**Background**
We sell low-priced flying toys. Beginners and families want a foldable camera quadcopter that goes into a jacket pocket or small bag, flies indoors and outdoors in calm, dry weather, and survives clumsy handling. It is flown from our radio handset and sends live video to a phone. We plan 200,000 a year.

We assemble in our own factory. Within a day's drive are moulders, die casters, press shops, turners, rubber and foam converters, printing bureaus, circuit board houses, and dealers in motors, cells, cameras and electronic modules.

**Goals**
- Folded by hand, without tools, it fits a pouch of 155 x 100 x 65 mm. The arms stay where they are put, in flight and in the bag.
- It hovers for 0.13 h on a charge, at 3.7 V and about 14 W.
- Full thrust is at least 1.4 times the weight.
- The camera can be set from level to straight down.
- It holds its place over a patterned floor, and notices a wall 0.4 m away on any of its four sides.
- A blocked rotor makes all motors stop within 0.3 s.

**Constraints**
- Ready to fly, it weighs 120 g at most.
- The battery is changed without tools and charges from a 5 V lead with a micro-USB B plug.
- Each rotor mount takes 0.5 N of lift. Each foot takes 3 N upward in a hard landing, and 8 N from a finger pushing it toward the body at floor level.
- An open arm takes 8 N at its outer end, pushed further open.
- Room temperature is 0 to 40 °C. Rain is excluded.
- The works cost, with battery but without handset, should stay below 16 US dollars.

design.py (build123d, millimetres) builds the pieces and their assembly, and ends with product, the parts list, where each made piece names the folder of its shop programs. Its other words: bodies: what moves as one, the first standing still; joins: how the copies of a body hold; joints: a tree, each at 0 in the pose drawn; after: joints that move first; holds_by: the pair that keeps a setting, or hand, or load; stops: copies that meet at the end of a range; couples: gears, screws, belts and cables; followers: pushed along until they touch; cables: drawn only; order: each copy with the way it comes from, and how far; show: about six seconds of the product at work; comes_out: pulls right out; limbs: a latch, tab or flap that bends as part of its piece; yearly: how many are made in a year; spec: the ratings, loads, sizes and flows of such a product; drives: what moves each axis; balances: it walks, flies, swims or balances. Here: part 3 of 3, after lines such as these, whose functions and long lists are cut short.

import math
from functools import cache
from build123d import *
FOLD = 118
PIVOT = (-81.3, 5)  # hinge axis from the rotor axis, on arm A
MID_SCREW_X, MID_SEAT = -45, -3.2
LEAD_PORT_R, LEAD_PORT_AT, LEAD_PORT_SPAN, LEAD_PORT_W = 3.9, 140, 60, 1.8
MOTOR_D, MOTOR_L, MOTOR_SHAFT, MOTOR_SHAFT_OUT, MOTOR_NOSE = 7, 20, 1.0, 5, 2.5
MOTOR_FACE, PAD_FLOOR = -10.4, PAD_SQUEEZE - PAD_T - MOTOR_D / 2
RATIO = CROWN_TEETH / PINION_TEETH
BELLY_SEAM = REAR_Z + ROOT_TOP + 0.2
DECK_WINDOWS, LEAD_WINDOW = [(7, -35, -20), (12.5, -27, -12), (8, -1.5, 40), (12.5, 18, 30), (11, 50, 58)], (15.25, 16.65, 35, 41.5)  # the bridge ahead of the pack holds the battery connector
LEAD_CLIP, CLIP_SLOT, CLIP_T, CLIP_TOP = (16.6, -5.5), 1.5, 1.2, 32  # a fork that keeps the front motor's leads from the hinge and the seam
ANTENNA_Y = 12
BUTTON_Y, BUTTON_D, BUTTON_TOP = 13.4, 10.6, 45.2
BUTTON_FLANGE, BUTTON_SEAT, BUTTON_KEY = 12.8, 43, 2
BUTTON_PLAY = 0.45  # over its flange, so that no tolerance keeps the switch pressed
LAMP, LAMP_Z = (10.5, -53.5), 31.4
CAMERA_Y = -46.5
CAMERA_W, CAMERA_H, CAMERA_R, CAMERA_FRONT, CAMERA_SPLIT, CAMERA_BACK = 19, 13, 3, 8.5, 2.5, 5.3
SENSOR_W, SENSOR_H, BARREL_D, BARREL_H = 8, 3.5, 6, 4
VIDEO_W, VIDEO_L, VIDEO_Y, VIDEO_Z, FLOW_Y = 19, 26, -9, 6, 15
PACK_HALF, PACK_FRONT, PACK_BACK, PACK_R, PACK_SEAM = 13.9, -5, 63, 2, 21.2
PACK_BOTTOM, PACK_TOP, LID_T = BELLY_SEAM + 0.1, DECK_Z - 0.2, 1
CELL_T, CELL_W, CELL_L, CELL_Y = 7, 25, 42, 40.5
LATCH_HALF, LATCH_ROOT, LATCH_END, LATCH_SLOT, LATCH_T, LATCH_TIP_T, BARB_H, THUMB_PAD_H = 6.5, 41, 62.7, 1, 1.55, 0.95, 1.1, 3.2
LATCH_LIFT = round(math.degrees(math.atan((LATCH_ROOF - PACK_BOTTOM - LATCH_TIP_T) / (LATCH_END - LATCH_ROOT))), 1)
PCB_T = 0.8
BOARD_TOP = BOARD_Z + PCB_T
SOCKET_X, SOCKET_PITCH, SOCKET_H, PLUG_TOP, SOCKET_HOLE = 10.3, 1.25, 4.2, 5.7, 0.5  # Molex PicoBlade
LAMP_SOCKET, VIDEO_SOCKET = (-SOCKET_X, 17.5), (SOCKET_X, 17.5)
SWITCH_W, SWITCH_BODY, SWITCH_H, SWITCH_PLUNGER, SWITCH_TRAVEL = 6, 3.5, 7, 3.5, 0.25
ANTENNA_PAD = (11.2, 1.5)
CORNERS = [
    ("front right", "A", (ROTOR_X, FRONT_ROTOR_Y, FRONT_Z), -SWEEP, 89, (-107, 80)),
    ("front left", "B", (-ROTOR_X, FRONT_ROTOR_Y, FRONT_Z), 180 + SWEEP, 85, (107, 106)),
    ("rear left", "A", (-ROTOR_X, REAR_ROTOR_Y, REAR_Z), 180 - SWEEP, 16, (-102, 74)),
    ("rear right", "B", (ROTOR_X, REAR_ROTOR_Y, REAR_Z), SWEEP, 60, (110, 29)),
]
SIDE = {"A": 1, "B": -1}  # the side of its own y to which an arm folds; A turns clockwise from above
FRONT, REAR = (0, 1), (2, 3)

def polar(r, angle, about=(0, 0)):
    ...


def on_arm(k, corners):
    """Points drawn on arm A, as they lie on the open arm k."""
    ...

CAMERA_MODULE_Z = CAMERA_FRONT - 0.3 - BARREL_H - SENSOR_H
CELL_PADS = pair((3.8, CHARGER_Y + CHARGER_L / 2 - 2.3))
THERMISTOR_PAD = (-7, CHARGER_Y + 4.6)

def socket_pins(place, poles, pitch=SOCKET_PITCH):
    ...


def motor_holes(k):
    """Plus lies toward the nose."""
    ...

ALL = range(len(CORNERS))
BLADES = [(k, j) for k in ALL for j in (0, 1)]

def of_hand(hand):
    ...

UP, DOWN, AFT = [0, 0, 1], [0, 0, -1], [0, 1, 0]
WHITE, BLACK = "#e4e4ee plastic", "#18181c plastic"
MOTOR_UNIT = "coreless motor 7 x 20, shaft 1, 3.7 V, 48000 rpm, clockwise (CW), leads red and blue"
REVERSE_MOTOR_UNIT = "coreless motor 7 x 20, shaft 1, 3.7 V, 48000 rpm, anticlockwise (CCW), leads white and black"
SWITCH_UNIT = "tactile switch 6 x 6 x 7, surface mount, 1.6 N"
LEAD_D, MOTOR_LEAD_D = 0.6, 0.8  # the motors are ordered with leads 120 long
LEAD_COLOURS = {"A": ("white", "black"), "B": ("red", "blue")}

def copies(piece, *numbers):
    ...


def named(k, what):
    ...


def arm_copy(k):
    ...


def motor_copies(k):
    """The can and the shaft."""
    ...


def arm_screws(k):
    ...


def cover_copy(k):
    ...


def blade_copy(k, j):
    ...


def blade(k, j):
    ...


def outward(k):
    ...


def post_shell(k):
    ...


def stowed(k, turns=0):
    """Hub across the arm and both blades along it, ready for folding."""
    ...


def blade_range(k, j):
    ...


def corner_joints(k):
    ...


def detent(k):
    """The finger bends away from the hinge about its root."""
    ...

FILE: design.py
def arm_steps(k):
    n = k + 1
    return [
        {"group": named(k, "motor unit"), "steps": [{"put": motor_copies(k)}, {"put": [f"Pinion-{n}"], "from": outward(k), "travel": 6}]},
        {"group": named(k, "gear unit"), "steps": [{"put": [f"Rotor shaft-{n}"]}, {"put": [f"Crown gear-{n}"], "from": UP, "travel": 16}]},
        {"group": named(k, "cover unit"), "steps": [{"put": [cover_copy(k)]}, {"put": [f"Motor pad-{n}"], "from": UP, "travel": 5}]},
        {"group": named(k, "arm unit"), "steps": [
            {"put": [arm_copy(k)]},
            {"put": [f"Bush-{2 * n - 1}"], "from": DOWN, "travel": 8},
            {"put": [f"Bush-{2 * n}"], "from": UP, "travel": 6},
            {"put": ["@" + named(k, "motor unit")], "from": DOWN, "travel": 10},  # its leads have bare ends, which pass the port in the eye
            {"put": ["@" + named(k, "gear unit")], "from": DOWN, "travel": 16},
            {"put": [f"Hub-{n}"], "from": UP, "travel": 6},
            {"put": ["@" + named(k, "cover unit")], "from": DOWN, "travel": 8},
            {"put": arm_screws(k), "from": DOWN, "travel": 8},
            {"put": [blade_copy(k, 1)], "from": UP, "travel": 8},
            {"put": [blade_copy(k, 0)], "from": UP, "travel": 8},
            {"put": [f"Hub cap-{n}"], "from": UP, "travel": 5},
            {"put": [f"Hub screw-{n}"], "from": UP, "travel": 7}]},
    ]


def cable(d, colour, *runs):
    """Runs are (body, points); the cable passes each point heading from the one before to the one after."""
    points = [(body, Vector(p)) for body, run in runs for p in run]
    ways = [sum(((b[1] - a[1]).normalized() for a, b in zip(near, near[1:])), Vector()).normalized() for near in (points[max(i - 1, 0):i + 2] for i in range(len(points)))]
    return {"d": d, "finish": f"{colour} plastic", "through": [[body, [round(v, 2) for v in p], [round(v, 2) for v in way]] for (body, p), way in zip(points, ways)]}


def into_plug(place, pole, poles, rise=3):
    """The arch over the board's edge and down into a plug."""
    x, y = socket_pins(place, poles)[pole]
    side, top = math.copysign(1, x), BOARD_TOP + PLUG_TOP
    return [(x + side * 2 * rise * (1 - math.cos(a)) / 2, y, top + rise * math.sin(a)) for a in map(math.radians, (170, 130, 90, 45))] + [(x, y, top), (x, y, top - 1)]


def into_hole(k, j, rise=3):
    """The arch over the board's edge and down into the hole where a motor's lead is soldered."""
    x, y = motor_holes(k)[j]
    side = math.copysign(1, x)
    return [(x + side * rise * (1 - math.cos(a)), y, BOARD_TOP + 1 + rise * math.sin(a)) for a in map(math.radians, (135, 90, 45))] + [(x, y, BOARD_TOP + 1), (x, y, BOARD_TOP)]


def motor_lead(k, j):
    """Lead 0 is plus."""
    side, z, right = 1 - 2 * j, CORNERS[k][2][2], math.copysign(1, CORNERS[k][2][0])
    round_hub = ((30, -1.4), (62, -1.1), (93, -0.1), (120, 1.6), (143, 3.6))
    inside = [(MOTOR_FACE - MOTOR_L + 0.4, 1.4 * side, 0), (-33, 1.4 * side, 0), (MID_SCREW_X, 3.4 * side, -0.5), (-58, 1.5 * side, -1), (-70, 1.5 + 0.4 * side, -1)]
    inside += [(*polar(LEAD_PORT_R + 0.42 * side, angle, PIVOT), height) for angle, height in round_hub]
    # The free span leads to the middle of the port's sweep, so that folding doesn't pull on it
    if k in FRONT:
        clip = LEAD_CLIP[0] + (j - 0.5) * (CLIP_SLOT - MOTOR_LEAD_D + 0.1)
        loop = [(14.6 - j, -16.2 - j / 2, 38.2), (13.4 - j / 2, -13.2 + j / 2, 35.2 + j), (clip - 1, -9.4, 31.6 + j / 2), (clip, LEAD_CLIP[1] - 1, 30.6), (clip, LEAD_CLIP[1] + 1.5, 30.6), (clip + 0.3, 3.4 + 1.8 * j, 32)]
    else:
        x = sum(LEAD_WINDOW[:2]) / 2
        loop = [(x + 1, 41.6 + j, 19.5), (x, 39.2 + j, 24), (x, 37.8 + j, 27.8), (x - 0.2, 34.6 + j / 2, 31.4 + j), (x + 0.2, 28 + 2.4 * j, 32.6 + j)]
    return cable(MOTOR_LEAD_D, LEAD_COLOURS[CORNERS[k][1]][j], (named(k, "arm"), [(x, y, z + h) for x, y, h in on_arm(k, inside)]),
                 ("frame", [(x * right, y, h) for x, y, h in loop] + into_hole(k, j)))


def lamp_leads(j):
    x, y, shift = LAMP[0], LAMP[1] + 4, 1.25 * (1 - 2 * j)
    feed = [(-x + shift, y, LAMP_Z), (-x + shift, y + 4, LAMP_Z), (-11 - j, -28, 29), (-12.6 - j * 0.7, -14, 28.4), (-13 - j * 0.7, -2, 28.4), (-14.6 - j, 11, 28.8), (-16.2, 16 + 1.3 * j, 33)]
    bridge = [(-x + shift, y, LAMP_Z), (-x + shift + 1, y + 3, LAMP_Z + 1 + j), (0, y + 7, LAMP_Z + 2 + j), (x + shift - 1, y + 3, LAMP_Z + 1 + j), (x + shift, y, LAMP_Z)]
    return [cable(LEAD_D, ("red", "black")[j], ("frame", run)) for run in (feed + into_plug(LAMP_SOCKET, j, 2), bridge)]


def video_lead(j):
    pad = (6.5, VIDEO_Y - 3 - 2 * j, VIDEO_Z + PCB_T)
    run = [pad, (*pad[:2], pad[2] + 3), (5, -17 - j, 18), (5, -21 - j, 26), (8 + j / 2, -19 - j, 30), (12.4 + j * 0.7, -13, 28.6), (12.6 + j * 0.7, -2, 28.4), (14 + j * 0.8, 11, 28.8), (16.1, 15.4 + 1.3 * j, 33)]
    return cable(LEAD_D, ("red", "black", "yellow")[j], ("frame", run + into_plug(VIDEO_SOCKET, j, 3)))


def made(folder, material, finish, **more):
    return {"folder": folder, "material": material, "finish": finish, **more}


def bought(name, material, finish, grams):
    return {"bought": name, "material": material, "finish": finish, "grams": grams}


RIBBON_Z = VIDEO_Z + PCB_T + 0.8
STRETCHED = {blade(k, j) + " pivot": -CORNERS[k][5][j] for k, j in BLADES}

product = {
    "name": "Folding camera quadcopter",
    "yearly": 200000,
    "pieces": {
        "Chassis": made("chassis", "ABS", WHITE),
        "Top shell": made("top_shell", "ABS", WHITE),
        "Belly cover": made("belly_cover", "ABS", WHITE),
        "Nose lens": made("nose_lens", "PC", "clear"),
        "Power button": made("power_button", "ABS", WHITE),
        "Arm A": made("arm_a", "ABS", WHITE),
        "Arm B": made("arm_b", "ABS", WHITE),
        "Leg cover": made("leg_cover", "ABS", WHITE),
        "Foot cover": made("foot_cover", "ABS", WHITE),
        "Pinion": made("pinion", "PA6", "white plastic"),
        "Crown gear": made("crown_gear", "acetal (POM)", BLACK),
        "Rotor shaft": made("rotor_shaft", "stainless steel 304", "stainless steel"),
        "Hub": made("hub", "ABS", BLACK),
        "Hub cap": made("hub_cap", "ABS", BLACK),
        "Blade A": made("blade_a", "PP", BLACK),
        "Blade B": made("blade_b", "PP", BLACK),
        "Camera shell": made("camera_shell", "ABS", BLACK),
        "Camera back": made("camera_back", "ABS", BLACK),
        "Battery case": made("battery_case", "ABS", WHITE),
        "Battery lid": made("battery_lid", "ABS", WHITE),
        "Head seat": made("head_seat", "ABS", WHITE),
        "Head base": made("head_base", "ABS", BLACK),
        "Head cap": made("head_cap", "ABS", BLACK),
        "Main board": made("main_board", "FR4", "green"),
        "Sensor board": made("sensor_board", "FR4", "green"),
        "Charger board": made("charger_board", "FR4", "green"),
        "Motor pad": made("motor_pad", "rubber EPDM", "black rubber"),
        "Barometer foam": made("barometer_foam", "foam", "black foam"),
        "Barometer ring": made("barometer_ring", "foam", "black foam"),
        "Motor": bought(MOTOR_UNIT, "steel, nickel plated", "nickel", 3.31),
        "Motor shaft": bought(MOTOR_UNIT, "stainless steel", "steel", 0.18),
        "Reverse motor": bought(REVERSE_MOTOR_UNIT, "steel, nickel plated", "nickel", 3.31),
        "Reverse motor shaft": bought(REVERSE_MOTOR_UNIT, "stainless steel", "steel", 0.18),
        "Bush": bought("oiled sintered bronze bush 1.5 x 3 x 2", "sintered bronze", "bronze", 0.07),
        "Cell": bought("lithium polymer pouch cell 702542, 3.7 V, 600 mAh, 25 C, with protection circuit and 10k NTC thermistor, three leads", "foil pouch, lithium polymer", "silver foil", 14),
        "Battery socket": bought("battery blade socket, 2 poles, 4 mm pitch, 10 A", "PBT and bronze", "black plastic", 0.3),
        "Charging socket": bought("micro-USB B receptacle with through-hole legs", "stainless steel and LCP", "nickel", 0.2),
        "Battery connector": bought("battery blade connector, 2 poles, 4 mm pitch, 10 A", "PBT and brass", "black plastic", 0.45),
        "Video board": bought("Wi-Fi video and optical flow board, 3.7 V 1 W, printed antenna", "FR4", "black plastic", 1.5),
        "Front camera": bought("camera module 720p, 8 x 8, on a ribbon", "plastic and glass", "black plastic", 0.4),
        "Friction ring": {"bought": "ORING 4x1"},
        "Flow camera": bought("optical flow camera module, 8 x 8, on a ribbon", "plastic and glass", "black plastic", 0.3),
        "Headlight": {"bought": "LED 3", "finish": "clear"},
        "Infrared emitter": bought("infrared LED 5 mm, 940 nm, 1.3 V 100 mA, legs formed", "epoxy", "#101018 plastic", 0.2),
        "Infrared receiver": bought("infrared receiver module 38 kHz, 5 mm dome, three legs, 940 nm, daylight filter, 2.5 to 5.5 V", "epoxy", "#101018 plastic", 0.2),
        "Head plug": bought("stacking board plug, 4 poles, 2.54 mm pitch, two bars", "PBT and brass", "black plastic", 0.25),
        "Head socket": bought("board socket for square pins, 4 poles, 2.54 mm pitch, 8.5 high", "PBT and bronze", "black plastic", 0.17),
        "Lead socket": bought("board socket 1.25 mm pitch, 2 poles, upright", "PA66 and bronze", "white plastic", 0.05),
        "Lead plug": bought("crimp plug 1.25 mm pitch, 2 poles, keyed", "PA66 and bronze", "white plastic", 0.04),
        "Video socket": bought("board socket 1.25 mm pitch, 3 poles, upright", "PA66 and bronze", "white plastic", 0.07),
        "Video plug": bought("crimp plug 1.25 mm pitch, 3 poles, keyed", "PA66 and bronze", "white plastic", 0.05),
        "Switch": bought(SWITCH_UNIT, "PA6", "black plastic", 0.25),
        "Switch plunger": bought(SWITCH_UNIT, "POM", "grey plastic", 0.05),
        "Shell screw": {"bought": "TAPPING 1.7x5", "finish": "nickel"},
        "Arm screw": {"bought": "TAPPING 1.4x4", "finish": "nickel"},
        "Hub screw": {"bought": "TAPPING 1.4x4", "finish": "nickel"},
        "Board screw": {"bought": "TAPPING 1.4x4", "finish": "nickel"},
        "Charger screw": {"bought": "TAPPING 1.4x4", "finish": "nickel"},
        "Head screw": {"bought": "TAPPING 1.4x6", "finish": "nickel"},
    },
    "bodies": {
        "frame": ["Chassis-1"],
        **{named(k, "arm"): [arm_copy(k), cover_copy(k), motor_copies(k)[0], f"Motor pad-{k + 1}", *copies("Bush", 2 * k + 1, 2 * k + 2), *arm_screws(k)] for k in ALL},
        **{named(k, "pinion"): [motor_copies(k)[1], f"Pinion-{k + 1}"] for k in ALL},
        **{named(k, "hub"): [f"{piece}-{k + 1}" for piece in ("Rotor shaft", "Crown gear", "Hub", "Hub cap", "Hub screw")] for k in ALL},
        **{blade(k, j): [blade_copy(k, j)] for k, j in BLADES},
        "camera": ["Camera shell-1", "Camera back-1", "Front camera-1", "Friction ring-1"],
        "battery": ["Battery case-1", "Battery lid-1", "Cell-1", "Charger board-1", "Battery socket-1", "Charging socket-1", *copies("Charger screw", 1, 2)],
        "button": ["Power button-1"],
        "plunger": ["Switch plunger-1"],
    },
    "joins": [
        *[[f"Bush-{2 * k + n}", arm_copy(k), "press"] for k in ALL for n in (1, 2)],
        *[[f"Motor pad-{k + 1}", cover_copy(k), "glue"] for k in ALL],
        *[[f"Pinion-{k + 1}", motor_copies(k)[1], "press"] for k in ALL],
        *[[f"{piece}-{k + 1}", f"Rotor shaft-{k + 1}", "press"] for k in ALL for piece in ("Crown gear", "Hub")],
        *[[part, "Main board-1", "solder"] for part in ("Lead socket-1", "Video socket-1", "Head socket-1", "Battery connector-1", "Switch-1")],
        ["Lead plug-1", "Lead socket-1", "press"],
        ["Video plug-1", "Video socket-1", "press"],
        ["Head plug-1", "Head socket-1", "press"],
        ["Barometer ring-1", "Main board-1", "glue"],
        ["Barometer foam-1", "Barometer ring-1", "glue"],
        *[[lamp, "Chassis-1", "glue"] for lamp in copies("Headlight", 1, 2)],
        ["Nose lens-1", "Chassis-1", "glue"],
        ["Front camera-1", "Camera shell-1", "glue"],
        ["Camera back-1", "Camera shell-1", "glue"],
        ["Video board-1", "Belly cover-1", "glue"],
        ["Flow camera-1", "Belly cover-1", "glue"],
        ["Battery lid-1", "Battery case-1", "weld"],  # by ultrasound
        ["Cell-1", "Battery lid-1", "glue"],  # with double-sided tape
        *[[part, "Charger board-1", "solder"] for part in ("Battery socket-1", "Charging socket-1")],
        *[[part, "Sensor board-1", "solder"] for part in (*copies("Infrared emitter", 1, 2, 3, 4), "Infrared receiver-1", "Head plug-1")],
        ["Head seat-1", "Top shell-1", "snap"],
    ],

    "joints": [
        *[joint for k in ALL for joint in corner_joints(k)],
        {"name": "camera tilt", "type": "hinge", "on": "frame", "moves": "camera", "at": [0, CAMERA_Y, BELLY_SEAM], "axis": [1, 0, 0], "range": [0, 90], "holds_by": ["Friction ring-1", "Belly cover-1"]},
        {"name": "battery slide", "type": "slide", "on": "frame", "moves": "battery", "at": [0, CELL_Y, PACK_SEAM], "axis": AFT, "range": [0, 70], "comes_out": True, "after": {"battery latch": LATCH_LIFT},
         "holds_by": ["battery latch", "Belly cover-1"]},
        {"name": "power", "type": "slide", "on": "frame", "moves": "button", "at": [0, BUTTON_Y, BUTTON_SEAT], "axis": DOWN, "range": [-BUTTON_PLAY, SWITCH_TRAVEL],
         "holds_by": "hand"},  # it lies on the switch, whose own spring returns it
        {"name": "switch", "type": "slide", "on": "frame", "moves": "plunger", "at": [0, BUTTON_Y, BOARD_TOP + SWITCH_BODY], "axis": DOWN, "range": [0, SWITCH_TRAVEL]},
    ],
    "limbs": [
        *[detent(k) for k in ALL],
        {"name": "battery latch", "of": "Battery case-1", "box": [[-LATCH_HALF - 0.3, LATCH_ROOT, PACK_BOTTOM - THUMB_PAD_H - 0.3], [LATCH_HALF + 0.3, LATCH_END + 0.3, PACK_BOTTOM + LATCH_T + 0.3]],
         "at": [0, LATCH_ROOT, PACK_BOTTOM + LATCH_T / 2], "axis": [1, 0, 0], "range": [0, LATCH_LIFT]},
    ],
    "followers": [
        *[{"joint": named(k, "detent"), "between": [post_shell(k), arm_copy(k)], "toward": -1} for k in ALL],
        {"joint": "switch", "between": ["Switch plunger-1", "Power button-1"], "toward": -1},
    ],
    "stops": [
        *[{"joint": named(k, "fold"), "at": at, "between": [arm_copy(k), "Top shell-1" if k in FRONT else "Belly cover-1"]} for k in ALL for at in (0, FOLD)],
        *[{"joint": blade(k, j) + " pivot", "at": at, "between": [blade_copy(k, j), f"Hub-{k + 1}"]} for k, j in BLADES for at in blade_range(k, j)],
        {"joint": "battery slide", "at": 0, "between": ["Battery lid-1", "Chassis-1"]},
        {"joint": "battery latch", "at": LATCH_LIFT, "between": ["battery latch", "Battery case-1"]},
        {"joint": "camera tilt", "at": 0, "between": ["Camera shell-1", "Belly cover-1"]},
        {"joint": "camera tilt", "at": 90, "between": ["Camera shell-1", "Chassis-1"]},
        {"joint": "power", "at": -BUTTON_PLAY, "between": ["Power button-1", "Top shell-1"]},
        {"joint": "switch", "at": SWITCH_TRAVEL, "between": ["Switch plunger-1", "Switch-1"]},
    ],
    "couples": [{"follows": named(k, "motor"), "drive": named(k, "rotor"), "ratio": RATIO * SIDE[CORNERS[k][1]], "between": [f"Pinion-{k + 1}", f"Crown gear-{k + 1}"]} for k in ALL],
    # The motor gives 0.72 mN m an ampere: 0.94 mN m at its 1.4 A and 4 mN m at stall; the 4 to 1 stage passes 90 % of it.
    # A rotor takes 2.8 mN m at 6300 rpm in hover, and lifts 42 g at 7900 rpm on 3.7 V.
    "drives": [{"joint": named(k, "rotor"), "by": motor_copies(k), "rated": 0.0034, "peak": 0.0144, "speed": 47000} for k in ALL],
    "balances": True,
    # Rails: VBAT, the cell's 3.7 V through the blade connector, 3.9 A in hover and 7.9 A at full thrust; VSW, the same behind
    # the power latch Q6, 0.45 A; +3V0 from the regulator U5, 40 mA.
    # Motors 1 to 4, 1.9 A at full thrust and 5.6 A at stall: MOSFETs Q1 to Q4 (over 20 A on this board) from VBAT, 2 A flyback diodes,
    # two 28 AWG leads along the arm, up through its eye and soldered into the holes J2 to J5.
    # The whole current returns through the shunt R15. The controller ramps the motors up, holds the sum under the connector's 10 A,
    # and cuts all four within 0.2 s when a blocked rotor draws more than the throttle accounts for.
    # Headlights: Q5 from VSW, socket J6, two leads. Video board: VSW and a control line, socket J7, three leads; each camera on its ribbon.
    # Charging: 5 V from the micro-USB socket through the charger board, 0.3 A, two leads to the cell and a third to its thermistor.
    # Avoidance head: VSW and a data line through J8; each emitter in turn sends 38 kHz bursts of 60 mA, and the receiver reports the echo.
    # Gyroscope, accelerometer and barometer: I2C on the main board.
    # The power button SW1 sets the latch; pressed again, it has the controller drop it, and the gate resistors cut all four motors.
    "cables": [
        *[motor_lead(k, j) for k, j in BLADES],
        *lamp_leads(0), *lamp_leads(1),
        *[video_lead(j) for j in range(3)],
        cable(0.2, "orange", ("camera", [(0, CAMERA_Y - CAMERA_MODULE_Z, BELLY_SEAM), (0, CAMERA_Y + CAMERA_BACK + 0.6, BELLY_SEAM)]),
              ("frame", [(0, -38.4, 21), (0, -34.5, 22), (0, -31, 17), (0, -27.5, 9.5), (0, -24, RIBBON_Z), (0, VIDEO_Y - VIDEO_L / 2 + 0.25, RIBBON_Z)])),
        cable(0.2, "orange", ("frame", [(0, VIDEO_Y + VIDEO_L / 2 - 0.25, RIBBON_Z), (0, 6, RIBBON_Z), (0, 8.5, 7.8), (0, FLOW_Y - SENSOR_W / 2, 7.8)])),
        *[cable(1.1, colour, ("battery", [(x, CELL_Y - CELL_L / 2 - 2, 22), (x, 13, 22), (x, y, PACK_SEAM + 0.55)])) for colour, (x, y) in zip(("red", "black"), CELL_PADS)],
        cable(LEAD_D, "yellow", ("battery", [(THERMISTOR_PAD[0], CELL_Y - CELL_L / 2 - 2, 22), (THERMISTOR_PAD[0], 13, 22), (*THERMISTOR_PAD, PACK_SEAM + LEAD_D / 2)])),
        # The antenna; a dab of glue, which isn't drawn, holds it in its notch
        cable(0.4, "white", ("frame", [(*ANTENNA_PAD, BOARD_TOP), (*ANTENNA_PAD, BOARD_TOP + 0.8), (12.2, 2.8, 35.6), (14.2, 6, 35.2), (16.5, 10.5, 31), (18.4, ANTENNA_Y, 30.2), (20.2, ANTENNA_Y, 30.1), (23, 13.2, 27.8), (30, 17.5, 27.6)])),
    ],
    "order": [
        *[step for k in ALL for step in arm_steps(k)],
        {"group": "board unit", "steps": [
            {"put": ["Main board-1"]},
            {"put": ["Switch-1", "Switch plunger-1"], "from": UP, "travel": 5},
            {"put": ["Lead socket-1", "Video socket-1", "Head socket-1"], "from": UP, "travel": 12},
            {"put": ["Battery connector-1"], "from": DOWN, "travel": 6},
            {"put": ["Barometer ring-1"], "from": UP, "travel": 12},
            {"put": ["Barometer foam-1"], "from": UP, "travel": 12}]},
        {"group": "camera unit", "steps": [
            {"put": ["Camera shell-1"]},
            {"put": ["Front camera-1"], "from": AFT, "travel": 14},
            {"put": ["Camera back-1"], "from": AFT, "travel": 5},
            {"put": ["Friction ring-1"], "from": [1, 0, 0], "travel": 6}]},
        {"group": "belly unit", "steps": [{"put": ["Belly cover-1"]}, {"put": ["Video board-1", "Flow camera-1"], "from": UP, "travel": 14}]},
        {"group": "head unit", "steps": [
            {"group": "sensor unit", "steps": [
                {"put": ["Sensor board-1"]},
                {"put": ["Head plug-1"], "from": DOWN, "travel": 5},
                {"put": [*copies("Infrared emitter", 1, 2, 3, 4), "Infrared receiver-1"], "from": UP, "travel": 6}]},
            {"put": ["Head seat-1"]},
            {"put": ["Head base-1"], "from": UP, "travel": 5},
            {"put": ["@sensor unit"], "from": UP, "travel": 18},
            {"put": ["Head cap-1"], "from": UP, "travel": 14},
            {"put": copies("Head screw", 1, 2), "from": DOWN, "travel": 14}]},
        {"group": "battery unit", "steps": [
            {"group": "charger unit", "steps": [{"put": ["Charger board-1"]}, {"put": ["Battery socket-1", "Charging socket-1"], "from": UP, "travel": 5}]},
            {"put": ["Battery lid-1"]},
            {"put": ["Cell-1"], "from": DOWN, "travel": 10},
            {"put": ["@charger unit"], "from": DOWN, "travel": 10},
            {"put": copies("Charger screw", 1, 2), "from": DOWN, "travel": 8},
            {"put": ["Battery case-1"], "from": DOWN, "travel": 6}]},
        {"put": ["Chassis-1"]},
        {"put": ["@board unit"], "from": UP, "travel": 14},
        {"put": copies("Board screw", 1, 2, 3, 4), "from": UP, "travel": 12},
        {"put": ["Nose lens-1", *copies("Headlight", 1, 2)], "from": UP, "travel": 10},
        *[{"put": ["@" + named(k, "arm unit")], "from": DOWN, "travel": 24} for k in REAR],
        {"put": ["@camera unit"], "from": DOWN, "travel": 16},
        {"put": ["@belly unit"], "from": DOWN, "travel": 16},
        {"put": copies("Shell screw", 7, 8, 9, 10), "from": DOWN, "travel": 10},
        # The body lies open in a nest that also takes the front legs; the motors' leads are soldered and laid in their forks before it is closed
        *[{"put": ["@" + named(k, "arm unit")], "from": UP, "travel": 12} for k in FRONT],
        {"put": ["Lead plug-1", "Video plug-1"], "from": UP, "travel": 10},
        {"put": ["Power button-1"], "from": UP, "travel": 6},
        {"put": ["Top shell-1"], "from": UP, "travel": 22},
        {"put": copies("Shell screw", 1, 2, 3, 4, 5, 6), "from": DOWN, "travel": 34},
        {"put": ["@head unit"], "from": UP, "travel": 14},
        {"put": ["@battery unit"], "from": AFT, "travel": 72},
    ],
    "show": [
        {"move": {"power": SWITCH_TRAVEL}, "seconds": 0.2},
        {"move": {"power": 0}, "light": True, "seconds": 0.2},
        {"move": {**STRETCHED, **{named(k, "rotor"): 360 for k in ALL}}, "seconds": 1},
        {"move": {"camera tilt": 60, **{named(k, "rotor"): 1800 for k in ALL}}, "seconds": 2, "steady": True},
        {"move": {"camera tilt": 0, **{joint: value for k in ALL for joint, value in stowed(k, 6).items()}}, "seconds": 1},
        {"move": {named(k, "fold"): FOLD for k in REAR}, "seconds": 1},
        {"move": {named(k, "fold"): FOLD for k in FRONT}, "seconds": 1},
    ],
    "spec": {
        "grams": 94,
        "volts": 3.7, "watts": 14, "run_hours": 0.13,
        # Estimates, front and rear: full thrust on a rotor, a landing at 12 g, a finger that pushes the foot toward the body, and one that opens an arm against its stop
        "loads": [load for k in of_hand("A") for load in (
            {"on": f"Hub-{k + 1}", "newtons": 0.5, "way": UP}, {"on": cover_copy(k), "newtons": 3, "way": UP},
            {"on": cover_copy(k), "newtons": 8, "way": [-v for v in outward(k)], "at": [*CORNERS[k][2][:2], 0.5]}, {"joint": named(k, "fold"), "newtons": 8})],
    },
}
